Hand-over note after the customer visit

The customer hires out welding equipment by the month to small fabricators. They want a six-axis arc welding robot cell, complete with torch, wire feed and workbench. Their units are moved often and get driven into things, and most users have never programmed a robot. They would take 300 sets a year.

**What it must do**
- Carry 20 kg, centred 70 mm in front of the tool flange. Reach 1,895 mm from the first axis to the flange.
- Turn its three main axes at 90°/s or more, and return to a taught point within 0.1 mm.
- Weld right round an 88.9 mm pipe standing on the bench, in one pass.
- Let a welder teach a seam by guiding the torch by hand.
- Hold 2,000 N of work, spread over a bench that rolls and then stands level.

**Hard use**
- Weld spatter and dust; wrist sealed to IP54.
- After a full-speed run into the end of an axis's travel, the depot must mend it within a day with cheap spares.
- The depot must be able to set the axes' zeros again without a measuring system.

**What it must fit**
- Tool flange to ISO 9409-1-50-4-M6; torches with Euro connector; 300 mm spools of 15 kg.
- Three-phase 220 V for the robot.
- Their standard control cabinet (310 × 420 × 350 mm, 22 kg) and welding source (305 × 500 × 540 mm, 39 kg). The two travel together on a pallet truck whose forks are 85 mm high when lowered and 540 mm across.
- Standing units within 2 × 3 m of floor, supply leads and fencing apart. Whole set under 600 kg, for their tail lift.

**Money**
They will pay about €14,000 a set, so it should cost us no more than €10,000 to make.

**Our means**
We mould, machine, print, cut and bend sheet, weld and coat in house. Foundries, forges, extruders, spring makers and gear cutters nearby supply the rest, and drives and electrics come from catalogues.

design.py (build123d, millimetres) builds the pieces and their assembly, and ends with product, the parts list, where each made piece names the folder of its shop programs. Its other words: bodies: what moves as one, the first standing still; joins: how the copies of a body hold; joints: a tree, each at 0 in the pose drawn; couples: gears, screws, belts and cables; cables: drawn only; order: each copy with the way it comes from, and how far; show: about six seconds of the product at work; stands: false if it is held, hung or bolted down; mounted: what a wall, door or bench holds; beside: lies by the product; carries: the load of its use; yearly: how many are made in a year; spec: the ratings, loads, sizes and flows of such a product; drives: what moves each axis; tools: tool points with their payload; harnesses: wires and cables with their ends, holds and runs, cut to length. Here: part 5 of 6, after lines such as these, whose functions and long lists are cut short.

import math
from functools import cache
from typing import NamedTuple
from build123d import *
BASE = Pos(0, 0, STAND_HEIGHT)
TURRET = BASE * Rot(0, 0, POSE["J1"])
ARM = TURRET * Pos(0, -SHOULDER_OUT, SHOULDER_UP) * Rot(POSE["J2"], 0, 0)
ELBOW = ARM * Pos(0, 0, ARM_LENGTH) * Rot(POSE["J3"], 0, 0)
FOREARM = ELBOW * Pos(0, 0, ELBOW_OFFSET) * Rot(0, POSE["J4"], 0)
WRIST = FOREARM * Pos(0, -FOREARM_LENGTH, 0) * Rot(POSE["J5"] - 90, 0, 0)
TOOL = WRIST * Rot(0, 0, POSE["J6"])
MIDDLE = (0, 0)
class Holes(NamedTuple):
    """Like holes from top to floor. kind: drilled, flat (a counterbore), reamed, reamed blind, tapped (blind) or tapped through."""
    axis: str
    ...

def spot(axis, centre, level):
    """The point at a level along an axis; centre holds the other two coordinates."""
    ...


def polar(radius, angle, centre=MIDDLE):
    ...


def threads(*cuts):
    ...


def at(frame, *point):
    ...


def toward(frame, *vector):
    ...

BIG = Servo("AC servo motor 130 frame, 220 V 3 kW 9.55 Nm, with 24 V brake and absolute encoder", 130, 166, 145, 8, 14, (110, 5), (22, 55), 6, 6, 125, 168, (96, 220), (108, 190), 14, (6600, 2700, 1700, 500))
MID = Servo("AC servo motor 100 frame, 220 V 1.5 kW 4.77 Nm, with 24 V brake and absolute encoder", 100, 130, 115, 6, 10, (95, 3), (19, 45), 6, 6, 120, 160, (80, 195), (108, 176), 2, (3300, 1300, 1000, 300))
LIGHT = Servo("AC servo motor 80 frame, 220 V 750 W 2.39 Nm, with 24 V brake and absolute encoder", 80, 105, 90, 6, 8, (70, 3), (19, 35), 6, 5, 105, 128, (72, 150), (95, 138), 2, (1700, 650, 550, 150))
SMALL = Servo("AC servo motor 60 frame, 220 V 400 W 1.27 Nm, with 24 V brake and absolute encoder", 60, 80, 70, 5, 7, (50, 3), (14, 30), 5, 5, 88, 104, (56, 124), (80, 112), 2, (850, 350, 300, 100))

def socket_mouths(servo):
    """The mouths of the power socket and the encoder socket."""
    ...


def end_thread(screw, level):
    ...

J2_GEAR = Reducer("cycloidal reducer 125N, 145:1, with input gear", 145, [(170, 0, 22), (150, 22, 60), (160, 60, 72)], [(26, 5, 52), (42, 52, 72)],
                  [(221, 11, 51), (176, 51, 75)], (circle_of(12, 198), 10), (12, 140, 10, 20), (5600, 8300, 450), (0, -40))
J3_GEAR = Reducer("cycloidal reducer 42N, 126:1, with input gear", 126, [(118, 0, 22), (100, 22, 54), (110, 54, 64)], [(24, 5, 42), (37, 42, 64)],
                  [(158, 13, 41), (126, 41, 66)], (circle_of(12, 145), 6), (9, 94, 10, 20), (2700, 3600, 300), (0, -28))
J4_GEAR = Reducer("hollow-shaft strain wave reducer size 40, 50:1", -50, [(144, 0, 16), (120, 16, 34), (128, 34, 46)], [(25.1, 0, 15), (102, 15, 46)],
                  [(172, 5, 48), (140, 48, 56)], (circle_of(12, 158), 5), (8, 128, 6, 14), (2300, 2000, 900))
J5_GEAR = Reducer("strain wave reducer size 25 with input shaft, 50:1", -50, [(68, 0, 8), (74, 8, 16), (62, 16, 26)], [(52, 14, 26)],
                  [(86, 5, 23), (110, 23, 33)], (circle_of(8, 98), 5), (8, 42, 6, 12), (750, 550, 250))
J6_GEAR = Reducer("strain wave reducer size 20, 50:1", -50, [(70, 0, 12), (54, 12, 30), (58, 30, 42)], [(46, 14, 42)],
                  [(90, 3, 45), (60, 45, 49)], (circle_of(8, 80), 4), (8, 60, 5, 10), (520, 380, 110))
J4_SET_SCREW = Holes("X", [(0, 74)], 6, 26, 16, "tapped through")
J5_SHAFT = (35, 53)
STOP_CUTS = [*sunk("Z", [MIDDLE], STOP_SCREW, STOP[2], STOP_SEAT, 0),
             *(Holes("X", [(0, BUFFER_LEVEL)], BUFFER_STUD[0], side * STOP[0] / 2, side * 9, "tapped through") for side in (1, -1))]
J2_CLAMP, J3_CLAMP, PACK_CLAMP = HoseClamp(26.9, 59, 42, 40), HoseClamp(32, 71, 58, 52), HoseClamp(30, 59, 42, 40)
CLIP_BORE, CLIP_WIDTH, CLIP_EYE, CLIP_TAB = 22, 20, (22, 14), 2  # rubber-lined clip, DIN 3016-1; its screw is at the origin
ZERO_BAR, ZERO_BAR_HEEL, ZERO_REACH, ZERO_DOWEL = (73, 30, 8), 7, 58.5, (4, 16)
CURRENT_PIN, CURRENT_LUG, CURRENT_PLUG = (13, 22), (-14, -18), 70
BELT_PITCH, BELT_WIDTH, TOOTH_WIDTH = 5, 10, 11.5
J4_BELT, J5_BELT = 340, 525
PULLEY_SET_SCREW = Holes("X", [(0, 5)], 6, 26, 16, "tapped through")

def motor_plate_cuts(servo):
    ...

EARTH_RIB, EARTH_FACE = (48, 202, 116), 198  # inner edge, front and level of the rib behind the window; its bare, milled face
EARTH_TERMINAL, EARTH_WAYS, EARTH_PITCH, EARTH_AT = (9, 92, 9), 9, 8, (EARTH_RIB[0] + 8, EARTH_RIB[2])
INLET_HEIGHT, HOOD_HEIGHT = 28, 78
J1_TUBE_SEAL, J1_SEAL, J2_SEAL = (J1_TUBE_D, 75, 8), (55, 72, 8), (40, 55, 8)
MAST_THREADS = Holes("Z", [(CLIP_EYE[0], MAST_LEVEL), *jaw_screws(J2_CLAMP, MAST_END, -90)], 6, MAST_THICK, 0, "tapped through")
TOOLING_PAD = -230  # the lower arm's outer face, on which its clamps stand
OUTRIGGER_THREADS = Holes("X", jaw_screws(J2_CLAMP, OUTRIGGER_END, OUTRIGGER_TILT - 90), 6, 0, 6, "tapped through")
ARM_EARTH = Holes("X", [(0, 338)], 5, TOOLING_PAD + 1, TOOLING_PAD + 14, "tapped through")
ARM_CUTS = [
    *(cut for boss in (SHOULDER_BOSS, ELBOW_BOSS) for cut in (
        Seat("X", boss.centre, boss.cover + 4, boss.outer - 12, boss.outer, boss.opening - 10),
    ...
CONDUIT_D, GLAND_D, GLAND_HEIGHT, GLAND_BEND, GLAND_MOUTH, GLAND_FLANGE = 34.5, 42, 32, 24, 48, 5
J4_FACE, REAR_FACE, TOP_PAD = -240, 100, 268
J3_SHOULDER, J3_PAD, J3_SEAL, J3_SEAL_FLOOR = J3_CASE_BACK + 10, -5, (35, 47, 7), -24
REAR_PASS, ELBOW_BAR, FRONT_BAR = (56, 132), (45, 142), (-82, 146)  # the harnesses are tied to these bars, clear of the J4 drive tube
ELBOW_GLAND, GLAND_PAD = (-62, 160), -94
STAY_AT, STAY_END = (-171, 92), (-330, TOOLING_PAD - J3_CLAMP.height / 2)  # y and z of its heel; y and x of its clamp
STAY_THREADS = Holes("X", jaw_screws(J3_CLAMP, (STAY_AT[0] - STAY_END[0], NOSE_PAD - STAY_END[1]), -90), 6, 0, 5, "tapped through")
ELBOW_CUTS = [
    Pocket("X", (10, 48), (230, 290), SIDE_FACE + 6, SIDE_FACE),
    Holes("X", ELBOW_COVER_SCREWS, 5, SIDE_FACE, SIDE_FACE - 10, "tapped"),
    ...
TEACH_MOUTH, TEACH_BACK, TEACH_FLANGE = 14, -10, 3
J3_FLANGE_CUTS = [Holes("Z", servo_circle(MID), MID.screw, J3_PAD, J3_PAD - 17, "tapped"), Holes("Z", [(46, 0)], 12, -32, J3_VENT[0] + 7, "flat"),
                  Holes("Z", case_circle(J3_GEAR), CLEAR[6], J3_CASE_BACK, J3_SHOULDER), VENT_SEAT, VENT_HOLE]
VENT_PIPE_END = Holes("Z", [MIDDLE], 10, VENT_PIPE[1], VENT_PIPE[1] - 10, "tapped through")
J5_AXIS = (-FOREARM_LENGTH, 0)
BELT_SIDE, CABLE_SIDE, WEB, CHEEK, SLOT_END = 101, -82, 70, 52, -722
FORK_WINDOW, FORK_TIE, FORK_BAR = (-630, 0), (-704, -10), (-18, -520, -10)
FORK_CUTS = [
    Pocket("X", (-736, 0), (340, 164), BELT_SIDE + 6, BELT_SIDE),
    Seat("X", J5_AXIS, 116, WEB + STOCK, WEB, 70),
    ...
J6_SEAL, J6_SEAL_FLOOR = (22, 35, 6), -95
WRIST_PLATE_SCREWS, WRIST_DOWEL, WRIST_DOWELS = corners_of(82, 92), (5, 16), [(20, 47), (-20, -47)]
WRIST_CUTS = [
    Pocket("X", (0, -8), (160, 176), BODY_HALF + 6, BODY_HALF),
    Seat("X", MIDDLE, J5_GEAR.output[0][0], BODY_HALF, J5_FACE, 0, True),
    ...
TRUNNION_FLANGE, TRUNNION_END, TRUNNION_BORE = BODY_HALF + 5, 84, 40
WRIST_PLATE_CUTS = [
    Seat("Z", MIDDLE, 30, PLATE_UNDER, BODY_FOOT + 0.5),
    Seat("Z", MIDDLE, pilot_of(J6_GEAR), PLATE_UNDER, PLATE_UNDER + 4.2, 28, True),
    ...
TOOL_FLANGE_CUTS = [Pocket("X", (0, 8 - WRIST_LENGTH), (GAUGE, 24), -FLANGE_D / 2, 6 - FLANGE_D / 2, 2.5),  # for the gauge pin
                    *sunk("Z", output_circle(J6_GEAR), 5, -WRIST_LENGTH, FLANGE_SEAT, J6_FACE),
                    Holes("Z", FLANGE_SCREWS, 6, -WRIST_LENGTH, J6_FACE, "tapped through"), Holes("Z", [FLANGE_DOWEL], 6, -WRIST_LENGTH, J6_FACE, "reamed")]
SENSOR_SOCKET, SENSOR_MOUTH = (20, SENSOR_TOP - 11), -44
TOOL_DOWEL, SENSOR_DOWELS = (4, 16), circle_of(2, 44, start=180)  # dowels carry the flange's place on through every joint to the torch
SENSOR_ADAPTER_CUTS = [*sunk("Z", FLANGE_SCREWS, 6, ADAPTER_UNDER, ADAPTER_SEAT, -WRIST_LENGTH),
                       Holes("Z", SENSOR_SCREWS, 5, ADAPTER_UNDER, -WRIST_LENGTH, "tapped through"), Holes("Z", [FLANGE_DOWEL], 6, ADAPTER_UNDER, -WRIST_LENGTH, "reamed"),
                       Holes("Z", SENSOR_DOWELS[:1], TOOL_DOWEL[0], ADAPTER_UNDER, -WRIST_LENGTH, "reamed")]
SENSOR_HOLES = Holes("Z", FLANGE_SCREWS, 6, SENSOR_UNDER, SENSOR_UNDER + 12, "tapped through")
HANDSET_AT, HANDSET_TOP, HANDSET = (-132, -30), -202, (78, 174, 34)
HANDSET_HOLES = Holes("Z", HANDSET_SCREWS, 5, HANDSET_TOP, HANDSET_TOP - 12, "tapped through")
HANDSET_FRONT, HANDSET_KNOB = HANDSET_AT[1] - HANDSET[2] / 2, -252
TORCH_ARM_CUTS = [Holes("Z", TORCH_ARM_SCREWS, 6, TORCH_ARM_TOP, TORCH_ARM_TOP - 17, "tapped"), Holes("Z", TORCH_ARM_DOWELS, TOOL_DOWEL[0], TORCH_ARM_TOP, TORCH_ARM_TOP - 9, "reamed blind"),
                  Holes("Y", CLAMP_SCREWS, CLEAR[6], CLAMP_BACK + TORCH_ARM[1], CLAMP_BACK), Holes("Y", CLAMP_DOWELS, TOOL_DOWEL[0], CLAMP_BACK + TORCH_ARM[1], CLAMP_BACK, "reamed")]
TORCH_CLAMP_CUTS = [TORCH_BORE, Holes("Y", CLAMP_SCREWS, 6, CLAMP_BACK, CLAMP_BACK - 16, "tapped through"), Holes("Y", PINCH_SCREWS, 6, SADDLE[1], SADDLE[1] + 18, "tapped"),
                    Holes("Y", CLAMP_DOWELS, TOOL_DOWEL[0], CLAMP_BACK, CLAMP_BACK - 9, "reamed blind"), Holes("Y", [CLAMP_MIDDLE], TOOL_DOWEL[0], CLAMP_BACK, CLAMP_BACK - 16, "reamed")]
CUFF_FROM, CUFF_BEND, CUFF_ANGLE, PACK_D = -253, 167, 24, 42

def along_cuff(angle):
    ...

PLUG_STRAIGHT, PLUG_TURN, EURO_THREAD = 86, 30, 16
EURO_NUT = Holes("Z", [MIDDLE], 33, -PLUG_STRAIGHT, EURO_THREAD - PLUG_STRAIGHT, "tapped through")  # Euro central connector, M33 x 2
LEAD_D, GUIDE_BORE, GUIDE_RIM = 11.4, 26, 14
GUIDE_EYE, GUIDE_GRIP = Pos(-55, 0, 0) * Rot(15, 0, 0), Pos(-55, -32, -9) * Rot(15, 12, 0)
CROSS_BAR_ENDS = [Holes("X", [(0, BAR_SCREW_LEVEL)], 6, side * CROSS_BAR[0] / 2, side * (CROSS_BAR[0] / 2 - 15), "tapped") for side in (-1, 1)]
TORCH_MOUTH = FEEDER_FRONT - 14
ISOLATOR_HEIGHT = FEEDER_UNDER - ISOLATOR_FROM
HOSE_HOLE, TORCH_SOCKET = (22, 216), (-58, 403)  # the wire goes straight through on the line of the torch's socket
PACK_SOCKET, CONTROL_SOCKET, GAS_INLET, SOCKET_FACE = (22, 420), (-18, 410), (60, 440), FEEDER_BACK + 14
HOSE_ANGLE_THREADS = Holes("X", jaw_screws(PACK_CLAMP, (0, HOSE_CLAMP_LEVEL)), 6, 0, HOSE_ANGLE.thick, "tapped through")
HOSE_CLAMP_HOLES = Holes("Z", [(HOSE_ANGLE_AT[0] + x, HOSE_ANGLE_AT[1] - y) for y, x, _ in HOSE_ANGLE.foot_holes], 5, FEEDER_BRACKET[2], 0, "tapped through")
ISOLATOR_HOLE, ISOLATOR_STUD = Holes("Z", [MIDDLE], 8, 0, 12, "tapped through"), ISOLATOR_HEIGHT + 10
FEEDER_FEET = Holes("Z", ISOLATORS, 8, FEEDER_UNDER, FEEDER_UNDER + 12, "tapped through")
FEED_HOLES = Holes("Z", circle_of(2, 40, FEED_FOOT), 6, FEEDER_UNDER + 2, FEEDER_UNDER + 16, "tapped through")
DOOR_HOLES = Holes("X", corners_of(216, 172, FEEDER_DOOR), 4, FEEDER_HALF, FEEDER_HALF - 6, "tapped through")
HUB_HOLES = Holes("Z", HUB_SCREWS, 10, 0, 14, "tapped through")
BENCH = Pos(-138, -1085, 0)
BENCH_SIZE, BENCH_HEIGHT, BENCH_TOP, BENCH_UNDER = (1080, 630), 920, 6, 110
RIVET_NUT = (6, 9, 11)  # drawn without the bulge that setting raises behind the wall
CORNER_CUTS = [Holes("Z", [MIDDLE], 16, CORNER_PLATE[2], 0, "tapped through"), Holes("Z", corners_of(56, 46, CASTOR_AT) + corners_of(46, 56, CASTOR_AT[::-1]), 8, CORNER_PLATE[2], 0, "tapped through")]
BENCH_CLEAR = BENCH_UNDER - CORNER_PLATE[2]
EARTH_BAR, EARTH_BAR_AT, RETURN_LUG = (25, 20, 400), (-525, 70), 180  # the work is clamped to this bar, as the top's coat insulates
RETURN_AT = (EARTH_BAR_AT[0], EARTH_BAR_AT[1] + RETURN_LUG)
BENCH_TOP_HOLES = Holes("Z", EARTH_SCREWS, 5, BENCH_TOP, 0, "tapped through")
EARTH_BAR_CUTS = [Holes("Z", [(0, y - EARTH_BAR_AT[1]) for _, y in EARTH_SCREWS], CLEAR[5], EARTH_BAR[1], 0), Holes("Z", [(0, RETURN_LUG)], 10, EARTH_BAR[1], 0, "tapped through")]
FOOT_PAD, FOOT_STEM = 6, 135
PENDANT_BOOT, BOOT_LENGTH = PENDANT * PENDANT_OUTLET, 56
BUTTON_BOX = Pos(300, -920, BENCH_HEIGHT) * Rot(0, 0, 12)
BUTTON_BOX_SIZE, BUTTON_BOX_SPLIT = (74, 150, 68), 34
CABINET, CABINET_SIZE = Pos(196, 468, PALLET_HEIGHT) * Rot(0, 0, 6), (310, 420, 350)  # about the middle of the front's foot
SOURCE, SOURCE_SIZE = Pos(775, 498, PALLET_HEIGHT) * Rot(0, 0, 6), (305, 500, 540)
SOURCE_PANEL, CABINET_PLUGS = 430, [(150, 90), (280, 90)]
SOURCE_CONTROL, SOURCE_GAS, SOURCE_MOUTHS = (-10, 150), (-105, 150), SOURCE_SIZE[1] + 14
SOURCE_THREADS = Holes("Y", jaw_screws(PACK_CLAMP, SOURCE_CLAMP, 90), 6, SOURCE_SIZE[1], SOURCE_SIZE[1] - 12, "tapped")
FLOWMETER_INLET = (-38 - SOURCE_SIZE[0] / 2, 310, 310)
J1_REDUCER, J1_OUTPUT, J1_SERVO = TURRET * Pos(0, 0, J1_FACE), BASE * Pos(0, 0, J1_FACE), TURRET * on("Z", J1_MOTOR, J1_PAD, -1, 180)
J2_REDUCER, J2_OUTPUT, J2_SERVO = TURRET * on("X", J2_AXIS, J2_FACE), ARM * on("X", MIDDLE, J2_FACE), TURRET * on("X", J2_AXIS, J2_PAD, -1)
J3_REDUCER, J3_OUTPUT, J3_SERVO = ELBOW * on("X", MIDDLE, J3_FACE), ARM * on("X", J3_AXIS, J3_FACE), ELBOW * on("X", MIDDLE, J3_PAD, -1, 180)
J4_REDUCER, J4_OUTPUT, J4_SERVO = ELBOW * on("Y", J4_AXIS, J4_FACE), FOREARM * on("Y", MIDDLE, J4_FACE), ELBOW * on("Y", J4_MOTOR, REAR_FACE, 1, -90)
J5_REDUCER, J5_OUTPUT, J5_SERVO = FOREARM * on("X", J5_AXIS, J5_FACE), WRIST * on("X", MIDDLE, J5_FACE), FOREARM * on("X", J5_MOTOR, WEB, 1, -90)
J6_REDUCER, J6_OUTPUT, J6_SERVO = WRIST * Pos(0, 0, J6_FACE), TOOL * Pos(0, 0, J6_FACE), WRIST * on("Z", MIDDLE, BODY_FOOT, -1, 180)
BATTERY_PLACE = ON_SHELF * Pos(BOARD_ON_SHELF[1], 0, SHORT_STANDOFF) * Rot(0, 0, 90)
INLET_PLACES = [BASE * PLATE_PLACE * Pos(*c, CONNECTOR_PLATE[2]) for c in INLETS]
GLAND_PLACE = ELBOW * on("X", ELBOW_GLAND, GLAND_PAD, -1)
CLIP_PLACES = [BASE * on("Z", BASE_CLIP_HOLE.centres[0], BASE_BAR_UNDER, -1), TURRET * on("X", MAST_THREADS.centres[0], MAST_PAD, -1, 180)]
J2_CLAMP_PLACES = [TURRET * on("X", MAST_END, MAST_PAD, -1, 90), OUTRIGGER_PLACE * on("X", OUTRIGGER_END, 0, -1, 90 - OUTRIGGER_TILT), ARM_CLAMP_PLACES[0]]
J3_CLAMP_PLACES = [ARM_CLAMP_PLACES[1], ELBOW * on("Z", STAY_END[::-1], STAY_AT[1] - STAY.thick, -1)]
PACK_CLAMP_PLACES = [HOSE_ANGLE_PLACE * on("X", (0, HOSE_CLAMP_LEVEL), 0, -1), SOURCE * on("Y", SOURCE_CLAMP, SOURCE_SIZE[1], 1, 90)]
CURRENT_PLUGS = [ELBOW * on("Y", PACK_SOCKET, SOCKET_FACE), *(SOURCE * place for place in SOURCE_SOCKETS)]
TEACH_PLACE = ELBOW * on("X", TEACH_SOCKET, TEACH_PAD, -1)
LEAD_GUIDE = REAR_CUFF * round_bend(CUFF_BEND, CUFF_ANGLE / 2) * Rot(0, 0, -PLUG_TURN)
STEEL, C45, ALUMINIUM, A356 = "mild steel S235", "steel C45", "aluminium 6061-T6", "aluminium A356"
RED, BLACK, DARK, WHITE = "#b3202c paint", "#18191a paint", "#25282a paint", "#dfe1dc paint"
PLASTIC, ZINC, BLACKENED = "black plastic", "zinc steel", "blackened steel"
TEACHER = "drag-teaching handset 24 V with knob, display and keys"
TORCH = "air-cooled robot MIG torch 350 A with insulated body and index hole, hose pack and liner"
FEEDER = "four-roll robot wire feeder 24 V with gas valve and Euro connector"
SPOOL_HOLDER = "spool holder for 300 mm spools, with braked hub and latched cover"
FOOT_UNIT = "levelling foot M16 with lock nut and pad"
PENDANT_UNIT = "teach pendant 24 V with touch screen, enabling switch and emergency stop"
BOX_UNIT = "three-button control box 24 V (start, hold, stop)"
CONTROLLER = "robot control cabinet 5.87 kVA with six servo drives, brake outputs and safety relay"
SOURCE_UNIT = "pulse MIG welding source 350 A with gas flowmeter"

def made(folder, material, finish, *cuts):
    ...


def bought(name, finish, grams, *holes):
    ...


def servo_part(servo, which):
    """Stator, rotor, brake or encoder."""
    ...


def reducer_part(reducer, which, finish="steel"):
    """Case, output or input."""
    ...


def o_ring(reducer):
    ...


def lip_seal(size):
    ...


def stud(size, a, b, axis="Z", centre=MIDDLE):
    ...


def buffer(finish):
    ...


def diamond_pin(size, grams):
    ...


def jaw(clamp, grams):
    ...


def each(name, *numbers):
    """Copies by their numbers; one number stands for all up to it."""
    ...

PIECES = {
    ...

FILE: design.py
    "Pinion washer": made("pinion_washer", C45, BLACKENED),
    "Grease plug": {**bought("socket screw plug M10x1.5 with sealing ring", "brass", 8), "threads": stud(10, 0, -8)},
    "Vent pipe": {**bought("grease extension M10x1.5, male and female, 34 long, with sealing ring", "brass", 32), "threads": stud(10, 0, -8) + threads(VENT_PIPE_END)},
    "Limit block": made("limit_block", C45, BLACK, *STOP_CUTS),
    "Shoulder stop": made("limit_block", C45, RED, *STOP_CUTS),
    "Buffer": buffer(PLASTIC),
    "Shoulder buffer": buffer("#b3202c plastic"),
    "Cable mast": made("cable_mast", STEEL, BLACK, MAST_THREADS),
    "Cable outrigger": made("cable_outrigger", STEEL, BLACK, OUTRIGGER_THREADS),
    "J2 clamp saddle": jaw(J2_CLAMP, 20),
    "J2 clamp cap": jaw(J2_CLAMP, 58),
    "J2 reducer case": reducer_part(J2_GEAR, 0, "#c9b88f paint"),
    "J2 reducer output": reducer_part(J2_GEAR, 1),
    "J2 input gear": reducer_part(J2_GEAR, 2),
    "J2 O-ring": o_ring(J2_GEAR),
    "J2 shaft seal": lip_seal(J2_SEAL),
    "Lower arm": made("lower_arm", "ductile iron", RED, *ARM_CUTS),
    "Blanking plug": {**bought("rubber blanking plug for an 8 mm hole", "#b3202c plastic", 0.4), "material": "rubber NBR"},
    "Shoulder cap": made("shoulder_cap", STEEL, BLACK),
    "Elbow cap": made("elbow_cap", STEEL, BLACK),
    "J3 clamp saddle": jaw(J3_CLAMP, 34),
    "J3 clamp cap": jaw(J3_CLAMP, 80),
    "J3 reducer output": reducer_part(J3_GEAR, 1),
    "J3 reducer case": reducer_part(J3_GEAR, 0),
    "J3 input gear": reducer_part(J3_GEAR, 2),
    "J3 O-ring": o_ring(J3_GEAR),
    "J3 motor flange": made("j3_motor_flange", ALUMINIUM, "aluminium", *J3_FLANGE_CUTS),
    "J3 shaft seal": lip_seal(J3_SEAL),
    "J3 stator": servo_part(MID, 0),
    "J3 rotor": servo_part(MID, 1),
    "J3 brake": servo_part(MID, 2),
    "J3 encoder": servo_part(MID, 3),
    "Elbow housing": made("elbow_housing", A356, RED, *ELBOW_CUTS),
    "Elbow cover": made("elbow_cover", "ABS", PLASTIC),
    "Rear cover": made("rear_cover", A356, RED),
    "Flanged gland": bought("split 90 degree flange fitting for conduit, size 29", PLASTIC, 55),
    "Conduit stay": made("conduit_stay", STEEL, BLACK, STAY_THREADS),
    "Zero bar": made("zero_bar", C45, BLACKENED),
    "Zero dowel": {"bought": "ISO2338 {}x{}".format(*ZERO_DOWEL)},
    "Zero diamond pin": diamond_pin(ZERO_DOWEL, 1.2),
    "Teach socket": bought("flanged socket M12, 12 poles", "chrome", 22),
    "Tie mount": {**bought("screw-on cable tie mount", PLASTIC, 1), "material": "PA6"},
    "J4 reducer case": reducer_part(J4_GEAR, 0, BLACK),
    "J4 reducer output": reducer_part(J4_GEAR, 1),
    "J4 wave generator": {**reducer_part(J4_GEAR, 2), "threads": threads(J4_SET_SCREW)},
    "J4 O-ring": o_ring(J4_GEAR),
    "J4 drive tube": made("j4_drive_tube", C45, BLACKENED),
    "J4 cable tube": made("j4_cable_tube", "stainless steel 304", "stainless steel"),
    "Edge bush": {**bought("push-in edge bush for a 22 mm bore", PLASTIC, 1.3), "material": "PA6"},
    "J4 bearing inner ring": bought("ball bearing 6807-2RS 35x47x7", "steel", 13),
    "J4 bearing outer ring": bought("ball bearing 6807-2RS 35x47x7", "steel", 16),
    "J4 pulley": made("j4_pulley", ALUMINIUM, "aluminium", PULLEY_SET_SCREW),
    "Tube bearing inner ring": bought("ball bearing 6905-2RS C3 25x42x9", "steel", 18),
    "Tube bearing outer ring": bought("ball bearing 6905-2RS C3 25x42x9", "steel", 24),
    "Pulley circlip": {**bought("circlip DIN 472 42x1.75", BLACKENED, 5), "material": "spring steel", "flexible": True},
    "Drive key": {**bought("parallel key DIN 6885-3 A 5x3x16", "steel", 2), "material": C45},
    "Set screw": {"bought": "ISO4026 M6x8"},
    "J4 stator": servo_part(LIGHT, 0),
    "J4 rotor": servo_part(LIGHT, 1),
    "J4 brake": servo_part(LIGHT, 2),
    "J4 encoder": servo_part(LIGHT, 3),
    "J4 motor plate": made("j4_motor_plate", STEEL, ZINC, *motor_plate_cuts(LIGHT)),
    "J4 motor pulley": made("j4_motor_pulley", ALUMINIUM, "aluminium"),
    "Wrist stator": servo_part(SMALL, 0),
    "Wrist rotor": servo_part(SMALL, 1),
    "Wrist brake": servo_part(SMALL, 2),
    "Wrist encoder": servo_part(SMALL, 3),
    "Motor plate": made("motor_plate", STEEL, ZINC, *motor_plate_cuts(SMALL)),
    "Motor pulley": made("motor_pulley", ALUMINIUM, "aluminium"),
    "Pulley flange": made("pulley_flange", ALUMINIUM, "aluminium"),
    "J4 belt": {**bought(f"toothed belt HTD {J4_BELT}-5M-{BELT_WIDTH}", "black rubber", 14), "material": "rubber CR"},
    "Forearm neck": made("forearm_neck", ALUMINIUM, RED),
    "Neck dowel": {"bought": "ISO2338 6x20"},
    "Forearm fork": made("forearm_fork", A356, RED, *FORK_CUTS),
    "Gauge plug": {**bought("rubber blanking plug with head for a 6 mm hole", "black rubber", 0.5), "material": "rubber NBR"},
    "Side cover": made("side_cover", A356, BLACK),
    "J5 belt": {**bought(f"toothed belt HTD {J5_BELT}-5M-{BELT_WIDTH}", "black rubber", 21), "material": "rubber CR"},
    "J5 pulley": made("j5_pulley", ALUMINIUM, "aluminium"),
    "J5 reducer case": reducer_part(J5_GEAR, 0),
    "J5 reducer output": reducer_part(J5_GEAR, 1),
    "J5 wave generator": {**reducer_part(J5_GEAR, 2), "threads": end_thread(SMALL.end_screw, J5_SHAFT[1])},
    "Wrist body": made("wrist_body", A356, RED, *WRIST_CUTS),
    "Trunnion": made("trunnion", C45, BLACKENED),
    "J5 bearing inner ring": bought("ball bearing 16010-2RS 50x80x10", "steel", 80),
    "J5 bearing outer ring": bought("ball bearing 16010-2RS 50x80x10", "steel", 100),
    "Circlip": {**bought("circlip DIN 471 50x2", BLACKENED, 10), "material": "spring steel", "flexible": True},
    "Wrist plate": made("wrist_plate", ALUMINIUM, BLACK, *WRIST_PLATE_CUTS),
    "Wrist dowel": {"bought": "ISO2338 {}x{}".format(*WRIST_DOWEL)},
    "Wrist diamond pin": diamond_pin(WRIST_DOWEL, 2),
    "J6 shaft seal": lip_seal(J6_SEAL),
    "J6 reducer case": reducer_part(J6_GEAR, 0),
    "J6 reducer output": reducer_part(J6_GEAR, 1),
    "J6 wave generator": reducer_part(J6_GEAR, 2),
    "J6 O-ring": o_ring(J6_GEAR),
    "Tool flange": made("tool_flange", C45, BLACKENED, *TOOL_FLANGE_CUTS),
    "Flange dowel": {"bought": "ISO2338 6x16"},
    "Sensor adapter": made("sensor_adapter", ALUMINIUM, BLACK, *SENSOR_ADAPTER_CUTS),
    "Handset bracket": made("handset_bracket", ALUMINIUM, "aluminium"),
    "Force sensor": bought("six-axis force sensor 500 N 30 Nm, 24 V, RS-485", "aluminium", 320, SENSOR_HOLES),
    "Handset mount": made("handset_mount", ALUMINIUM, "aluminium"),
    "Handset": bought(TEACHER, "#e8604f plastic", 280, HANDSET_HOLES),
    "Handset knob": bought(TEACHER, PLASTIC, 20),
    "Handset display": bought(TEACHER, "#2b2f3a plastic", 8),
    "Handset key": bought(TEACHER, "white plastic", 1),
    "Tool plate": made("tool_plate", ALUMINIUM, "aluminium"),
    "Torch arm": made("torch_arm", ALUMINIUM, "aluminium", *TORCH_ARM_CUTS),
    "Torch clamp": made("torch_clamp", ALUMINIUM, "aluminium", *TORCH_CLAMP_CUTS),
    "Clamp cap": made("clamp_cap", ALUMINIUM, "aluminium"),
    "Tool dowel": {"bought": "ISO2338 {}x{}".format(*TOOL_DOWEL)},
    "Tool diamond pin": diamond_pin(TOOL_DOWEL, 1.2),
    "Torch body": bought(TORCH, "brass", 900),
    "Torch cuff": bought(TORCH, PLASTIC, 110),
    "Torch collar": bought(TORCH, PLASTIC, 3),
    "Torch grip": bought(TORCH, "aluminium", 150),
    "Torch lever": bought(TORCH, PLASTIC, 30),
    "Torch switch": bought(TORCH, PLASTIC, 15),
    "Torch neck": bought(TORCH, "stainless steel", 140),
    "Gas nozzle": bought(TORCH, "chrome", 45),
    "Contact tip": bought(TORCH, "copper", 12),
    "Torch plug": bought("Euro central plug with union nut and cuff, fitted to the torch's pack", PLASTIC, 280, EURO_NUT),
    "Lead guide": bought(f"guide eye, {GUIDE_BORE} mm, on a clip for {PACK_D} mm hose", PLASTIC, 15),
    "Feeder bracket": made("feeder_bracket", STEEL, BLACK, HOSE_CLAMP_HOLES),
    "Hose angle": made("hose_angle", STEEL, BLACK, HOSE_ANGLE_THREADS),
    "Pack clamp saddle": jaw(PACK_CLAMP, 18),
    "Pack clamp cap": jaw(PACK_CLAMP, 56),
    "Current plug": bought("welding cable plug 35-50, IEC 60974-12", PLASTIC, 130),
    "Cross bar": made("cross_bar", ALUMINIUM, BLACK, *CROSS_BAR_ENDS),
    "Isolator": {**bought(f"standoff insulator {ISOLATOR_HEIGHT} high, with M8 brass insert and M8 stud", PLASTIC, 30), "threads": threads(ISOLATOR_HOLE) + stud(8, ISOLATOR_HEIGHT, ISOLATOR_STUD)},
    "Feeder case": {**bought(FEEDER, DARK, 2400), "threads": threads(DOOR_HOLES, FEEDER_FEET) + stud(EURO_NUT.d, TORCH_MOUTH, TORCH_MOUTH - EURO_THREAD, "Y", TORCH_SOCKET)},
    "Feeder door": bought("side cover of the wire feeder", DARK, 400),
    "Feed drive": bought(FEEDER, "aluminium", 3200, FEED_HOLES),
    "Spool post": made("spool_post", STEEL, BLACK),
    "Spool case": bought(SPOOL_HOLDER, PLASTIC, 1100, HUB_HOLES),
    "Wire spool": bought("welding wire G3Si1 1.0 mm on a 15 kg spool", "copper", 15700),
    "Spool lid": bought(SPOOL_HOLDER, PLASTIC, 600),
    "Bench leg": made("bench_leg", STEEL, WHITE),
    "Bench long rail": made("bench_long_rail", STEEL, WHITE),
    "Bench short rail": made("bench_short_rail", STEEL, WHITE),
    "Bench top": made("bench_top", STEEL, WHITE, BENCH_TOP_HOLES),
    "Corner plate": made("corner_plate", STEEL, WHITE, *CORNER_CUTS),
    "Bench tab": made("bench_tab", STEEL, WHITE),
    "Rivet nut": bought("rivet nut M6, reduced head", ZINC, 3, Holes("Z", [MIDDLE], 6, RIVET_NUT[2], 0, "tapped through")),
    "Long panel": made("long_panel", STEEL, WHITE),
    "End panel": made("end_panel", STEEL, WHITE),
    "Slotted panel": made("slotted_panel", STEEL, WHITE),
    "Cable duct": made("cable_duct", STEEL, WHITE),
    "Earth bar": made("earth_bar", STEEL, BLACKENED, *EARTH_BAR_CUTS),
    "Levelling foot": {**bought(FOOT_UNIT, "chrome", 520), "threads": stud(16, BENCH_CLEAR, FOOT_STEM)},
    "Foot pad": bought(FOOT_UNIT, "#e8a33a plastic", 35),
    "Castor": bought("swivel castor 75 mm, 100 kg", BLACK, 520),
    "Pendant": bought(PENDANT_UNIT, PLASTIC, 1300),
    "Pendant boot": bought(PENDANT_UNIT, "orange plastic", 9),
    "Pendant bezel": bought(PENDANT_UNIT, "#d9534a plastic", 60),
    "Pendant screen": bought(PENDANT_UNIT, "#55585a plastic", 150),
    "Pendant lamp panel": bought(PENDANT_UNIT, "#d9534a plastic", 5),
    "Pendant lamp": bought(PENDANT_UNIT, "white plastic", 0.1),
    "Pendant plate": bought(PENDANT_UNIT, "white plastic", 4),
    "Pendant key": bought(PENDANT_UNIT, "#f0d5cd plastic", 1),
    "Pendant knob": bought(PENDANT_UNIT, PLASTIC, 10),
    "Stop guard": bought(PENDANT_UNIT, "orange plastic", 10),
    "Emergency stop": bought(PENDANT_UNIT, "red plastic", 30),
    "Mode switch": bought(PENDANT_UNIT, PLASTIC, 20),
    "Button box": bought(BOX_UNIT, PLASTIC, 160),
    "Button box lid": bought(BOX_UNIT, "#f0b030 plastic", 110),
    "Push button": bought(BOX_UNIT, PLASTIC, 25),
    "Pliers": bought("MIG welding pliers", BLACK, 300),
    "Tube offcut": made("tube_offcut", STEEL, BLACKENED),
    "Pallet skid": made("pallet_skid", "pine", "pine"),
    "Pallet bearer": made("pallet_bearer", "pine", "pine"),
    "Pallet board": made("pallet_board", "pine", "pine"),
    "Nail": bought("ring shank nail 3x60", ZINC, 3),
    "Cabinet": bought(CONTROLLER, "#4a4d4b paint", 21000),
    "Cabinet front": bought(CONTROLLER, "#8e2229 paint", 1200),
    "Main switch": bought(CONTROLLER, "#d98a1e plastic", 90),
    "Cabinet lamp": bought(CONTROLLER, "#e0502a plastic", 15),
    "Cabinet hatch": bought(CONTROLLER, "light grey plastic", 20),
    "Cabinet button": bought(CONTROLLER, "light grey plastic", 2),
    "Cabinet breaker": bought(CONTROLLER, "#e8d9c0 plastic", 15),
    "Cabinet cap": bought(CONTROLLER, PLASTIC, 10),
    "Welding source": bought(SOURCE_UNIT, "#1c1d1e paint", 38000, SOURCE_THREADS),
    "Source panel": bought(SOURCE_UNIT, "#d8dcd2 plastic", 400),
    "Source display": bought(SOURCE_UNIT, "#22302a plastic", 40),
    "Source chart": bought(SOURCE_UNIT, "#a9b0bd plastic", 10),
    "Source key": bought(SOURCE_UNIT, "#2f6b45 plastic", 2),
    "Source side key": bought(SOURCE_UNIT, "grey plastic", 1),
    "Source knob": bought(SOURCE_UNIT, "grey plastic", 15),
    "Flowmeter": bought(SOURCE_UNIT, PLASTIC, 600),
    "Flow knob": bought(SOURCE_UNIT, "red plastic", 4),
}

TORCH_COPIES = [*(f"Torch {name}-1" for name in ("body", "cuff", "collar", "grip", "lever", "switch", "neck")), "Gas nozzle-1", "Contact tip-1"]
BODIES = {
    "turret": ["J1 reducer case-1", "J1 O-ring-1", "J1 bearing outer ring-1", "Turret-1", "Turret boot-1", "Cushion clip-2", "J1 tube seal-1", "J1 shaft seal-1",
        "Main stator-1", "Main stator-2", "Main brake-1", "Main brake-2", "Main encoder-1", "Main encoder-2", *each("Grease plug", 3), "Limit block-1",
        *each("Buffer", 2), "Cable mast-1", "Cable outrigger-1", "J2 reducer case-1", "J2 O-ring-1", "J2 shaft seal-1", "Spool post-1", "Spool case-1",
        "Spool lid-1", *each("J2 clamp saddle", 2), *each("J2 clamp cap", 2)],
    "J1 input": ["J1 centre gear-1", "J1 bearing inner ring-1"],
    "J1 rotor": ["Main rotor-1", "J1 pinion-1", "Pinion washer-1"],
    "J2 rotor": ["Main rotor-2", "J2 input gear-1"],
    "elbow": ["Grease plug-7", "Vent pipe-1", "J3 reducer case-1", "J3 O-ring-1", "J3 motor flange-1", "J3 shaft seal-1", "J3 stator-1", "J3 brake-1",
        "J3 encoder-1", "Elbow housing-1", "Elbow cover-1", "Rear cover-1", "Flanged gland-1", "Teach socket-1", "J4 reducer case-1",
        "J4 O-ring-1", "J4 bearing outer ring-1", "J4 stator-1", "J4 brake-1", "J4 encoder-1", "J4 motor plate-1", "J4 belt-1", "Feeder bracket-1",
        *each("Cross bar", 2), *each("Isolator", 4), "Feeder case-1", "Feeder door-1", "Feed drive-1", "Conduit stay-1", "J3 clamp saddle-2", "J3 clamp cap-2",
        "Zero bar-1", "Zero dowel-1", "Zero diamond pin-1", "Hose angle-1", "Pack clamp saddle-1", "Pack clamp cap-1", "Current plug-1", "Torch plug-1", "Lead guide-1"],
    "lower arm": ["Limit block-2", *each("Buffer", 3, 4), "Shoulder stop-1", *each("Shoulder buffer", 2), "J2 reducer output-1", "Lower arm-1",
        *each("Blanking plug", 8), *each("Grease plug", 5, 6), "Shoulder cap-1", "Elbow cap-1", "J3 reducer output-1",
        "J2 clamp saddle-3", "J2 clamp cap-3", "J3 clamp saddle-1", "J3 clamp cap-1"],
    "J3 rotor": ["J3 input gear-1", "J3 rotor-1"],
    "forearm": ["Tie mount-1", "Neck dowel-1", "J4 reducer output-1", "J4 cable tube-1", *each("Edge bush", 2), "Tube bearing inner ring-1", "Wrist stator-1",
        "Wrist brake-1", "Wrist encoder-1", "Motor plate-1", "Forearm neck-1", "Forearm fork-1", "Side cover-1", "Side cover-2", "J5 belt-1",
        "J5 reducer case-1", "J5 bearing outer ring-1", "Gauge plug-1"],
    "J4 input": ["J4 wave generator-1", "J4 drive tube-1", "J4 bearing inner ring-1", "J4 pulley-1", "Tube bearing outer ring-1", *each("Drive key", 2),
        *each("Set screw", 2), "Pulley circlip-1"],
    "wrist": ["Wrist stator-2", "Wrist brake-2", "Wrist encoder-2", "J5 reducer output-1", "Wrist body-1", "Trunnion-1", "J5 bearing inner ring-1",
        "Circlip-1", "Wrist plate-1", "Wrist dowel-1", "Wrist diamond pin-1", "J6 shaft seal-1", "J6 reducer case-1", "J6 O-ring-1", "Zero bar-2", "Zero dowel-2", "Zero diamond pin-2"],
    "J4 rotor": ["J4 rotor-1", "J4 motor pulley-1", "Pulley flange-1"],
    "J5 rotor": ["Wrist rotor-1", "Motor pulley-1", "Pulley flange-2"],
    "J6 rotor": ["Wrist rotor-2", "J6 wave generator-1"],
    "J5 input": ["Pulley flange-3", "J5 pulley-1", "J5 wave generator-1"],
    "tool": ["J6 reducer output-1", "Tool flange-1", "Flange dowel-1", "Sensor adapter-1", "Handset bracket-1", "Force sensor-1", "Handset mount-1",
        "Handset-1", "Handset knob-1", "Handset display-1", *each("Handset key", 12), "Tool plate-1", "Torch arm-1", "Torch clamp-1", "Clamp cap-1",
        *each("Tool dowel", 4), *each("Tool diamond pin", 4), *TORCH_COPIES],
    "spool": ["Wire spool-1"],
}

# ---------------------------------------------------------------- wiring
# The cabinet takes three-phase 220 V, 15 A, and the welding source three-phase 380 V, 18 A; each has its own breaker, earth and fan.
# Earth comes in on the PE contacts of both inserts, which make first and bond the housings and the plate, to a terminal bar on the base's bare iron.
# From there one wire, AWG16 or more and under 0.08 ohm, goes to the lower arm and to each servo, which also earths its link.
# Rails, all from the cabinet (5.87 kVA) but the last two:
#   U, V, W  220 V from one drive an axis: J1 and J2 12 A, J3 7 A, J4 4.2 A, J5 and J6 2.8 A, three times that for seconds
#   BRK      24 V from the brake output of each axis: 0.9 A (J1, J2), 0.7 A (J3), 0.4 A (J4), 0.3 A (J5, J6)
#   5V       0.1 A for each encoder, with its serial pair, in a screened cable to that axis's drive; the screen (FG) has a contact in every plug
#   24V      1 A for the pendant, 0.1 A for the button box, 0.3 A for force sensor and handset (arm harness, then the teach lead)
#   BAT      3.6 V, 0.2 mA from the battery board in the base; it keeps the encoders' turn counts
#   WELD     350 A at 60% duty from the welding source; its 24 V runs the feeder's motor and gas valve
# The pendant's emergency stop and enabling switch and the box's stop button form a two-channel chain to the
# cabinet's safety relay, which cuts the drives, drops the brakes and stops arc and wire.
# Outside the castings all wires run in conduit, or in closed silicone-glass spatter sleeve where they branch or enter a plug.
def plug(copy, by, frame, point, out, **more):
    return {"on": copy, "by": by, "at": at(frame, *point), "out": toward(frame, *out), **more}


def hold(frame, point, along, **how):
    return {"at": at(frame, *point), "along": toward(frame, *along), **how}


def clamped(place, clamp, cap):
    return hold(place, (0, 0, clamp.height / 2), Y, by=cap, after=cap)


def led(frame, *points):
    return [at(frame, *point) for point in points]


X, Y, Z = (1, 0, 0), (0, 1, 0), (0, 0, 1)
# axis, servo, its copies' name and number, place, wire gauge (AWG), amps of motor and brake
AXES = [("J1", BIG, "Main", 1, J1_SERVO, 12, 12, 0.9), ("J2", BIG, "Main", 2, J2_SERVO, 12, 12, 0.9), ("J3", MID, "J3", 1, J3_SERVO, 16, 7, 0.7),
        ("J4", LIGHT, "J4", 1, J4_SERVO, 18, 4.2, 0.4), *((f"J{n + 4}", SMALL, "Wrist", n, place, 20, 2.8, 0.3) for n, place in enumerate((J5_SERVO, J6_SERVO), 1))]
PHASES = (("U", "red"), ("V", "white"), ("W", "black"))
M23_PINS = (1, 2, 6, 4, 5, "PE")  # U, V, W, brake + and -, and earth on the standard 5 + PE insert
DATA_COLOURS = ("red", "black", "blue", "violet", "screen")
ENCODER_NETS, TEACH_NETS = ("5V", "0V", "SD+", "SD-", "FG"), ("24V", "0V", "A", "B", "FG")


def servo_plugs(axes):
    return {f"{axis} {part}": plug(f"{name} {part}-{n}", by, place, mouth, Y, keyed=f"marked {axis}, and cut to reach only its own servo",
                                   **({"exit": ANGLED[axis]} if axis in ANGLED else {"row": toward(place, *X)}))
            for axis, servo, name, n, place, *_ in axes
            for part, mouth, by in zip(("stator", "encoder"), socket_mouths(servo), ("M23 6", "M17 7") if servo is BIG else ("Mini-Fit 2x3", "Micro-Fit 2x4"))}


def pins(name, first, count):
    return [f"{name}.{first + n}" for n in range(count)]


# Where the wires of axis k end: the motor's pins with earth last, the encoder's plug and first pin, and the battery's pins
def base_pins(k):
    return pins("power", 5 * k + 1, 5) + [f"earth.{k + 1}"], ("signal", 5 * k + 1), pins("battery", 2 * k + 1, 2)


def elbow_pins(k):
    return pins("wrist power", 6 * (k - 4) + 1, 6), ("wrist signal", 7 * (k - 4) + 1), pins("wrist signal", 7 * (k - 4) + 6, 2)


def fork_pins(k):
    return pins(f"J{k + 1} power", 1, 6), (f"J{k + 1} signal", 1), pins(f"J{k + 1} signal", 6, 2)


def servo_pins(k):
    motor = M23_PINS if AXES[k][1] is BIG else range(1, 7)
    return [f"J{k + 1} stator.{pin}" for pin in motor], (f"J{k + 1} encoder", 1), pins(f"J{k + 1} encoder", 6, 2)


def data_cable(unit, nets, amps, *ends):
    """Two twisted pairs and their screen, between two ends (plug, first pin)."""
    return {"kind": "4x0.14 screened robot cable", "d": 3.6, "from": ends[0][0], "to": ends[1][0],
            "cores": [[f"{unit}_{net}", *(str(pin + n) for _, pin in ends), colour, amps * (net != "FG")] for n, (net, colour) in enumerate(zip(nets, DATA_COLOURS))]}


def earth_wire(gauge=16):
    return f"AWG{min(gauge, 16)} flex green-yellow"


def axis_wiring(*spans):
    """The wires and encoder cables of spans (axis's index, pins at one end, pins at the other)."""
    wires, cables = [], []
    for k, start, end in spans:
        axis, *_, gauge, amps, brake = AXES[k]
        motor, encoder, battery = zip(start(k), end(k))
        leads = [*((net, f"AWG{gauge} flex {colour}", amps) for net, colour in PHASES), ("BRK+", "AWG24 flex yellow", brake), ("BRK-", "AWG24 flex grey", brake), ("PE", earth_wire(gauge), 0)]
        wires += [[f"{axis}_{net}", a, b, wire, load] for (net, wire, load), a, b in zip(leads, *motor)]
        wires += [[net, a, b, f"AWG26 flex {colour}", 0.001] for (net, colour), a, b in zip((("BAT+", "orange"), ("BAT-", "brown")), *battery)]
        cables.append(data_cable(axis, ENCODER_NETS, 0.1, *encoder))
    return wires, cables


def inline_plugs(plugs, body, frame, side, mate):
    """Halves of plug pairs, whose wires leave along y (side 1) or against it (-1)."""
    return {name: {"by": by, "body": body, "at": at(frame, *point), "out": toward(frame, 0, side, 0), "row": toward(frame, *X), "mates": f"{mate}.{name}"} for name, by, point in plugs}


# The wrist's harness unplugs under the elbow cover, which frees the J4 belt; J6's unplugs under the left side cover.
ELBOW_PLUGS = ((("wrist power", "Mini-Fit 2x6", (72, -24, 112)), ("wrist signal", "Micro-Fit 2x7", (72, -24, 130))), "elbow", ELBOW)
FORK_PLUGS = ((("J6 power", "Mini-Fit 2x3", (-78, -640, -9)), ("J6 signal", "Micro-Fit 2x4", (-78, -640, 9))), "forearm", FOREARM)

ANGLED = {"J1": toward(TURRET, -1, 0, 0), "J2": toward(TURRET, *Y)}
ARM_WIRES, ARM_CABLES = axis_wiring(*((k, base_pins, servo_pins if k < 4 else elbow_pins) for k in range(6)))
WRIST_WIRES, WRIST_CABLES = axis_wiring((4, elbow_pins, servo_pins), (5, elbow_pins, fork_pins))
J6_WIRES, J6_CABLES = axis_wiring((5, fork_pins, servo_pins))
TEACH_UNITS = (("sensor", 0.1, 1), ("handset", 0.2, 6))  # amps, and first pin in the elbow's socket
ON_FRONT_BAR = polar(13, 45, FRONT_BAR)
ARM_HARNESS = {
    "name": "Arm harness", "after": "J4 output screw-8",
    "wires": [*ARM_WIRES, ["PE", "earth.7", "arm earth.1", earth_wire()], ["PE", "signal.PE", "earth.8", earth_wire()], ["PE", "power.PE", "earth.9", earth_wire(12)]],
    "cables": ARM_CABLES + [data_cable(unit.upper(), TEACH_NETS, amps, ("signal", 30 + pin), ("teach", pin)) for unit, amps, pin in TEACH_UNITS],
    "ends": {**{name: plug("Connector plate-1", "heavy-duty 41", place, (0, 0, -8), (0, 0, -1), drawn=f"Inlet-{n}", amps=16, keyed="coding pins")
                for n, (name, place) in enumerate(zip(("power", "signal"), INLET_PLACES), 1)},
             "earth": plug("Earth terminal-1", "ferrule", BASE, (EARTH_AT[0] - EARTH_TERMINAL[0] / 2, EARTH_FACE + EARTH_TERMINAL[2] / 2, EARTH_AT[1]), (-1, 0, 0), row=Z, pitch=EARTH_PITCH),
             "arm earth": plug("Earth screw-1", "ring M5", ARM, (ARM_EARTH.top, *ARM_EARTH.centres[0]), Y, row=toward(ARM, -1, 0, 0)),
             "teach": plug("Elbow housing-1", "M12 12", TEACH_PLACE, (0, 0, TEACH_BACK), (0, 0, -1), drawn="Teach socket-1", fitted_in_place=True),
             "battery": {"board": "Battery board-1", "ref": "J3"}, **servo_plugs(AXES[:4]), **inline_plugs(*ELBOW_PLUGS, -1, "Wrist harness")},
    "holds": {
        **{name: hold(place, spot("Y", CLIP_EYE, 0), Y, by=clip, after=clip) for name, place, clip in zip(("base bar", "mast"), CLIP_PLACES, each("Cushion clip", 2))},
        "J1 fork": hold(TURRET, (45, 98, 522), (0.9, 0.4, 0)),
        "J2 fork": hold(TURRET, (62, -88, 372), X),
        **{name: clamped(place, J2_CLAMP, cap) for name, place, cap in zip(("mast end", "outrigger", "arm foot"), J2_CLAMP_PLACES, each("J2 clamp cap", 3))},
        **{name: clamped(place, J3_CLAMP, cap) for name, place, cap in zip(("arm head", "stay"), J3_CLAMP_PLACES, each("J3 clamp cap", 2))},
        "elbow gland": hold(GLAND_PLACE, (-(GLAND_MOUTH + GLAND_BEND) / 2, 0, GLAND_HEIGHT), X, by="Flanged gland-1", after="Flanged gland-1"),
        **{name: hold(ELBOW, (x, *ON_FRONT_BAR), X, tie="Elbow housing-1") for name, x in (("front bar", -48), ("elbow fork", 42))},
    },
    "runs": [  # the plugs in the base have slack, to be plugged before the connector plate is shut and to let the drawer out
        {"via": ["power", 185, *led(BASE, (-35, 172, 145), (-30, 165, 98)), "base bar"], "cover": "ties"},
        {"via": ["earth", 115, *led(BASE, (18, 185, 118), (8, 155, 92)), "base bar"], "cover": "ties"},
        ["signal", 150, *led(BASE, (30, 180, 105), (28, 155, 86)), "base bar"],
        {"via": ["battery", 230, *led(BASE, (-40, 150, 80), (-64, 160, 100), (-58, 192, 92), (-25, 175, 76)), "base bar"], "cover": "braid"},
        ["base bar", 475, *led(BASE, (0, 45, 76), *((0, 0, z) for z in (135, 190, 260, 340))), "mast"],
        {"via": ["mast", 158, *led(TURRET, (2, 12, 508), (14, 58, 536)), "J1 fork"], "cover": "sleeve"},
        {"via": ["J1 fork", 95, "J1 stator"], "cover": "sleeve"},
        {"via": ["J1 fork", 55, "J1 encoder"], "cover": "sleeve"},
        {"via": ["mast", 112, *led(TURRET, (-3, 25, 494)), "mast end"], "cover": "sleeve"},
        {"via": ["mast", 260, *led(TURRET, (14, -20, 502), (30, -66, 490), (30, -86, 420)), "J2 fork"], "cover": "sleeve"},
        {"via": ["J2 fork", 95, "J2 stator"], "cover": "sleeve"},
        {"via": ["J2 fork", 195, *led(TURRET, (160, -92, 385)), "J2 encoder"], "cover": "sleeve"},
        {"via": ["mast end", 450, *led(TURRET, (-35, 200, 472), (-130, 285, 460), (-225, 260, 478)), "outrigger",
                 685, *led(TURRET, *((TOOLING_PAD - J2_CLAMP.height / 2, *p) for p in ((72, 424), (-38, 407), (-137, 454), (-177, 556), (-152, 664)))), "arm foot"], "cover": "conduit 20"},
        ["arm foot", 85, "arm earth"],
        {"via": ["arm foot", 72, "arm head"], "cover": "sleeve"},
        {"via": ["arm head", 860, *led(ARM, *((STAY_END[1], *p) for p in ((168, 428), (190, 530), (160, 630), (90, 708), (-4, 755), (-160, 782)))), "stay",
                 585, *led(ELBOW, (-245, -405, 68), (-190, -440, 112), (-128, -385, 162), (-124, -230, 164)), "elbow gland"], "cover": "conduit 25"},
        {"via": ["elbow gland", 100, *led(ELBOW, (GLAND_PAD, *ELBOW_GLAND)), "front bar", 95, "elbow fork"], "cover": "sleeve"},
        ["front bar", 150, *led(ELBOW, (-22, -98, 168), (-42, -126, 140)), "teach"],
        {"via": ["elbow fork", 165, *led(ELBOW, (92, -55, 138), (103, -15, 105)), "J3 stator"], "cover": "sleeve"},
        {"via": ["elbow fork", 210, *led(ELBOW, (112, -52, 135), (162, -20, 100)), "J3 encoder"], "cover": "sleeve"},
        {"via": ["elbow fork", 115, *led(ELBOW, (70, -50, 168), (70, -15, 186)), "J4 stator"], "cover": "sleeve"},
        ["elbow fork", 85, *led(ELBOW, (68, -58, 176)), "J4 encoder"],
        ["elbow fork", 80, *led(ELBOW, (66, -66, 132)), "wrist power"],
        ["elbow fork", 66, "wrist signal"],
    ],
}
WRIST_HARNESS = {
    "name": "Wrist harness", "after": "J4 output screw-8", "wires": WRIST_WIRES, "cables": WRIST_CABLES,
    "ends": {**inline_plugs(*ELBOW_PLUGS, 1, "Arm harness"), **inline_plugs(*FORK_PLUGS, 1, "J6 harness"), **servo_plugs(AXES[4:5])},
    "holds": {
        "elbow bar": hold(ELBOW, (REAR_PASS[0], ELBOW_BAR[0], ELBOW_BAR[1] - 10), Y, tie="Elbow housing-1"),
        "fork bar": hold(FOREARM, (*FORK_BAR[:2], FORK_BAR[2] + 10), Y, tie="Forearm fork-1"),
    },
    "runs": [
        ["wrist power", 70, "elbow bar"],
        ["wrist signal", 66, "elbow bar"],
        {"via": ["elbow bar", 890, *led(ELBOW, (REAR_PASS[0], REAR_FACE, REAR_PASS[1]), (56, 150, 131), (28, 177, 121)), *led(FOREARM, *((0, y, 0) for y in (145, 50, -100, -240, -400))), "fork bar"], "cover": "sleeve"},
        ["fork bar", 115, "J5 stator"],
        ["fork bar", 110, "J5 encoder"],
        ["fork bar", 135, *led(FOREARM, (-58, -594, -9)), "J6 power"],
        ["fork bar", 135, *led(FOREARM, (-58, -594, 9)), "J6 signal"],
    ],
}
# It crosses J5 as a clock spring under the side cover, between a tie on the fork and one on the trunnion.
J5_COIL = [(-TRUNNION_END - 4, *polar(53 - 3 * k, -90 - 45 * k, J5_AXIS)) for k in range(10)]
J6_HARNESS = {
    "name": "J6 harness", "after": "Fork tie screw-1", "wires": J6_WIRES, "cables": J6_CABLES,
    "ends": {**inline_plugs(*FORK_PLUGS, -1, "Wrist harness"), **{name: {**end, "after": "J6 hub screw-1"} for name, end in servo_plugs(AXES[5:]).items()}},
    "holds": {
        "fork side": hold(FOREARM, (-WEB - 10, FORK_TIE[0], FORK_TIE[1] + 10), Y, tie="Tie mount-1"),
        "trunnion": hold(WRIST, (-TRUNNION_END - 4, -22, 0), Z, tie="Trunnion-1"),
        "wrist fork": hold(WRIST, (-37, 32, -2), (0.1, 1, 0.25)),
    },
    "runs": [
        ["J6 power", 60, "fork side"],
        ["J6 signal", 60, "fork side"],
        {"via": ["fork side", 445, *led(FOREARM, (-82, -765, -24), *J5_COIL), "trunnion", 124, *led(WRIST, (-92, -6, 18), (-88, 12, 6), (-72, 10, -9), (-50, 10, -10)), "wrist fork"], "cover": "sleeve"},
        ["wrist fork", 65, *led(WRIST, (-18, 58, -4)), "J6 stator"],
        ["wrist fork", 70, *led(WRIST, (-18, 57, 15)), "J6 encoder"],
    ],
}


def battery_lead(n, side):
    return {"name": f"Cell lead {n}", "after": "Battery pack-1",
            "ends": {"cell": plug("Battery pack-1", "lead", BATTERY_PLACE, (27, 7.6 * side, 18), Z), "board": {"board": "Battery board-1", "ref": f"J{n}", "keyed": "labelled; either cell may take either socket"}},
            "runs": [["cell", 135 - 10 * n, *led(BASE, (2, 191 + 6 * n, 66), (-32, 184 + 6 * n, 68)), "board"]],
            "wires": [[f"CELL{n}", "cell.1", "board.1", "AWG24 red", 0.001], ["BAT-", "cell.2", "board.2", "AWG24 black", 0.001]]}


def ready_made(name, kind, d, amps, first, last, length, points, **holds):
    """One ready-made cable between two units."""
    return {"name": name, "ends": {"a": first, "b": last}, "holds": holds, "runs": [["a", length, *points, "b"]], "cables": [{"kind": kind, "d": d, "from": "a", "to": "b", "amps": amps}]}


def taped(rail, point, along):
    """A wrap of tape round one of the stand's low rails."""
    return hold(Location(), point, along, by="tape", on=rail)


def robot_cable(n, kind, d, amps, length):
    """From a hood on the base, round the back of the cabinet."""
    wide, step = CABINET_SIZE[0] / 2, 30 * (2 - n)
    return ready_made(f"Robot {kind} cable", f"screened robot {kind} cable", d, amps, plug(f"Inlet-{n}", "heavy-duty", INLET_PLACES[n - 1], (0, 0, HOOD_HEIGHT), Z, drawn=f"Hood-{n}", amps=16, keyed="coding pins"),
                      plug("Cabinet-1", "mould", CABINET, (wide + 50, *CABINET_PLUGS[n - 1]), X), length,
                      led(CABINET, (-wide - 45 - step, -10 + step, 330 + step), (-wide - 45 - step, 130, 60), (-wide - 40 - step, 380, 14), (-40, 460 + step, 14), (wide + 60 + step, 450 + step, 30),
                          (wide + 150 + step, CABINET_PLUGS[n - 1][0] + 90, 70)))


WORLD = Location()


def service(name, kind, d, amps, copy, by, frame, point, out, length, points, end):
    """A lead or hose that goes on along the floor to the shop's supply."""
    return ready_made(name, kind, d, amps, plug(copy, by, frame, point, out), {"by": "open", "at": (*end, d / 2), "out": (0, -1, 0)}, length, led(WORLD, *points))


WELDING_CABLE = "flex welding cable H01N2-E 50 mm2"  # 350 A at 60% duty heats it as 270 A without end


def current_plug(n):
    return plug(f"Current plug-{n}", "screw", CURRENT_PLUGS[n - 1], (0, 0, CURRENT_PLUG), Z)


SUPPLY_PACK = {  # current, control and gas each unplug at both ends; its slack lies behind the cabinet
    "name": "Supply pack", "after": "Current plug-2",
    "ends": {"feeder current": current_plug(1), "source current": current_plug(2),
             "feeder control": plug("Feeder case-1", "M23 12", ELBOW, spot("Y", CONTROL_SOCKET, SOCKET_FACE), Y),
             "feeder gas": plug("Feeder case-1", "fitting", ELBOW, spot("Y", GAS_INLET, SOCKET_FACE), Y),
             "source control": plug("Welding source-1", "M23 12", SOURCE, spot("Y", SOURCE_CONTROL, SOURCE_MOUTHS), Y),
             "source gas": plug("Welding source-1", "fitting", SOURCE, spot("Y", SOURCE_GAS, SOURCE_MOUTHS), Y)},
    "holds": {name: clamped(place, PACK_CLAMP, cap) for name, place, cap in zip(("hose clamp", "tails"), PACK_CLAMP_PLACES, each("Pack clamp cap", 2))},
    "runs": [["feeder current", 166, "hose clamp"],
             ["feeder control", 170, "hose clamp"],
             ["feeder gas", 350, *led(ELBOW, (60, 200, 442), (52, 265, 400), (32, 235, 345)), "hose clamp"],
             {"via": ["hose clamp", 3500,
                      *led(WORLD, (36, 130, 1700), (52, 165, 1326), (85, 190, 1080), (140, 200, 790), (150, 290, 520), (250, 335, 295), (354, 335, 218), (425, 365, 190),
                           (410, 520, 240), (440, 620, 335), (505, 700, 340), (470, 850, 260), (340, 940, 200), (150, 935, 185), (30, 1010, 170), (110, 1120, 160), (290, 1075, 165), (450, 1005, 172)), "tails"],
              "cover": "dark green sleeve"},
             ["tails", 470, *led(WORLD, (690, 1070, 150), (680, 1170, 140), (650, 1190, 215)), "source current"],
             ["tails", 420, *led(WORLD, (720, 1050, 170), (735, 1140, 180), (712, 1165, 245)), "source control"],
             ["tails", 420, *led(WORLD, (685, 1065, 190), (630, 1140, 200), (590, 1100, 262)), "source gas"]],
    "cables": [{"kind": kind, "d": d, "from": f"feeder {end}", "to": f"source {end}", "amps": amps}
               for kind, d, amps, end in ((WELDING_CABLE, 17, 270, "current"), ("12x1 robot cable", 14, 5, "control"), ("black rubber gas hose 15x8", 15, 0, "gas"))],
}
# The teach lead is tied tight to the cuffs at both ends of the torch's pack. Between them its conduit slides under the pack's ties and through
# the guide eye, and the wrist draws what it needs from a loop beside the feeder
CUFF_TIE = TOOL * along_cuff(CUFF_ANGLE - 1)
TEACH_LEAD = {
    "name": "Teach lead",
    "ends": {"sensor": plug("Force sensor-1", "M8 5", TOOL, spot("Y", SENSOR_SOCKET, SENSOR_MOUTH), (0, -1, 0), exit=toward(TOOL, -1, 0, 0), keyed="cut to reach only its own socket"),
             "handset": plug("Handset-1", "M8 5", TOOL, (HANDSET_AT[0] + HANDSET[0] / 2 + 6, HANDSET_AT[1], HANDSET_KNOB), X, keyed="cut to reach only its own socket"),
             "elbow": plug("Teach socket-1", "M12 12", TEACH_PLACE, (0, 0, TEACH_MOUTH), Z, exit=toward(ELBOW, 0, -1, 0))},
    "holds": {"cuff": hold(CUFF_TIE, (*polar(30, 165), 0), (-0.3, 0.1, 1), tie="Torch cuff-1"), "feeder": hold(LEAD_GUIDE * GUIDE_GRIP, (0, 0, 0), Z, by="Lead guide-1")},
    "runs": [["sensor", 190, *led(TOOL, (-35, -60, -205), (-48, -70, -245), (-32, -84, -258), (-27, -88, -228)), "cuff"],
             ["handset", 130, *led(TOOL, (-26, -52, -256), (-24, -78, -238)), "cuff"],
             {"via": ["cuff", 1950, *led(TOOL, (-120, -100, -135)), *led(FOREARM, (-170, -930, -100), (-225, -830, -70), (-205, -700, 20), (-160, -570, 140)),
                      *led(LEAD_GUIDE * GUIDE_EYE, *((0, 0, z) for z in (70, 15, -15))),
                      *led(ELBOW, (-118, -200, 445), (-125, 0, 450), (-130, 110, 380), (-125, 10, 300), (-118, -170, 355)), "feeder"], "cover": "conduit 8"},
             {"via": ["feeder", 340, *led(ELBOW, (-112, -325, 340), (-112, -290, 240), (-128, -225, 135)), "elbow"], "cover": "sleeve"}],
    "cables": [data_cable(unit.upper(), TEACH_NETS, amps, ("elbow", pin), (unit, 1)) for unit, amps, pin in TEACH_UNITS],
}
HARNESSES = [
    ARM_HARNESS, WRIST_HARNESS, J6_HARNESS, TEACH_LEAD, battery_lead(1, 1), battery_lead(2, -1), robot_cable(1, "power", 22, 12, 1810), robot_cable(2, "signal", 14, 0.1, 1500), SUPPLY_PACK,
    ready_made("Pendant lead", "orange pendant cable", 8, 1, plug("Pendant boot-1", "lead", PENDANT_BOOT, (0, 0, BOOT_LENGTH), Z), plug("Cabinet-1", "M17 12", CABINET, (-110, 0, 50), (0, -1, 0)), 4585,
               led(WORLD, (402, -1338, 938), (418, -1310, 860), (416, -1179, 640), (416, -1056, 413), (420, -945, 220), (455, -935, 50), (547, -1037, 4),
                   (691, -1154, 4), (875, -1154, 4), (1015, -1068, 4), (1042, -948, 4), (954, -848, 4), (766, -875, 4),
                   (584, -925, 4), (470, -860, 4), (425, -725, 4), (486, -546, 4), (680, -319, 4), (783, -73, 4), (786, 111, 4), (643, 208, 4), (400, 131, 20), (290, 150, 20), (260, 330, 40), (110, 330, 150))),
    ready_made("Work return", WELDING_CABLE, 17, 270, plug("Return screw-1", "ring M10", BENCH, (*RETURN_AT, BENCH_HEIGHT + EARTH_BAR[1]), Y, row=Z),
               current_plug(3), 1605,
               [*led(WORLD, (-660, -700, 850), (-580, -580, 400), (-380, -390, 120), (-100, -285, 90)), "stand", 1230, *led(WORLD, (310, -215, 45), (385, -23, 10), (434, 159, 40), (465, 380, 170), (480, 500, 295))],
               stand=taped("Stand short rail-1", (110, -274, 90), (0.9, 0, -0.4))),
    ready_made("Button box lead", "8x0.25 control cable", 6, 0.1, plug("Button box-1", "lead", BUTTON_BOX, (0, BUTTON_BOX_SIZE[1] / 2, 18), Y), plug("Cabinet-1", "M12 8", CABINET, (-70, 0, 50), (0, -1, 0)), 1260,
               [*led(WORLD, (262, -750, 910), (240, -680, 500), (205, -460, 170)), "front", 365, "back", 270, *led(WORLD, (190, 300, 140))],
               front=taped("Stand long rail-2", (193.5, -180, 128), Y), back=taped("Stand long rail-2", (193.5, 180, 128), Y)),
    ready_made("Source link", "8x0.25 screened control cable", 7, 0.1, plug("Cabinet-1", "M12 8", CABINET, (CABINET_SIZE[0] / 2, 340, 260), X), plug("Welding source-1", "M12 8", SOURCE, (4 - SOURCE_SIZE[0] / 2, 220, 150), (-1, 0, 0)), 315,
               led(CABINET, (260, 320, 270))),
    service("Cabinet mains", "4x4 mains cable H07RN-F", 16, 15, "Cabinet-1", "lead", CABINET, (-80, CABINET_SIZE[1], 120), Y, 590, [(60, 1080, 170), (50, 1200, 20)], (40, 1350)),
    service("Source mains", "4x6 mains cable H07RN-F", 18, 18, "Welding source-1", "lead", SOURCE, (80, SOURCE_SIZE[1], 160), Y, 535, [(790, 1120, 200), (785, 1230, 20)], (780, 1380)),
    service("Gas supply", "black rubber gas hose 15x8", 15, 0, "Flowmeter-1", "fitting", SOURCE, FLOWMETER_INLET, (0, 0, -1), 870, [(590, 880, 180), (580, 1030, 130), (500, 1200, 15)], (490, 1350)),
]
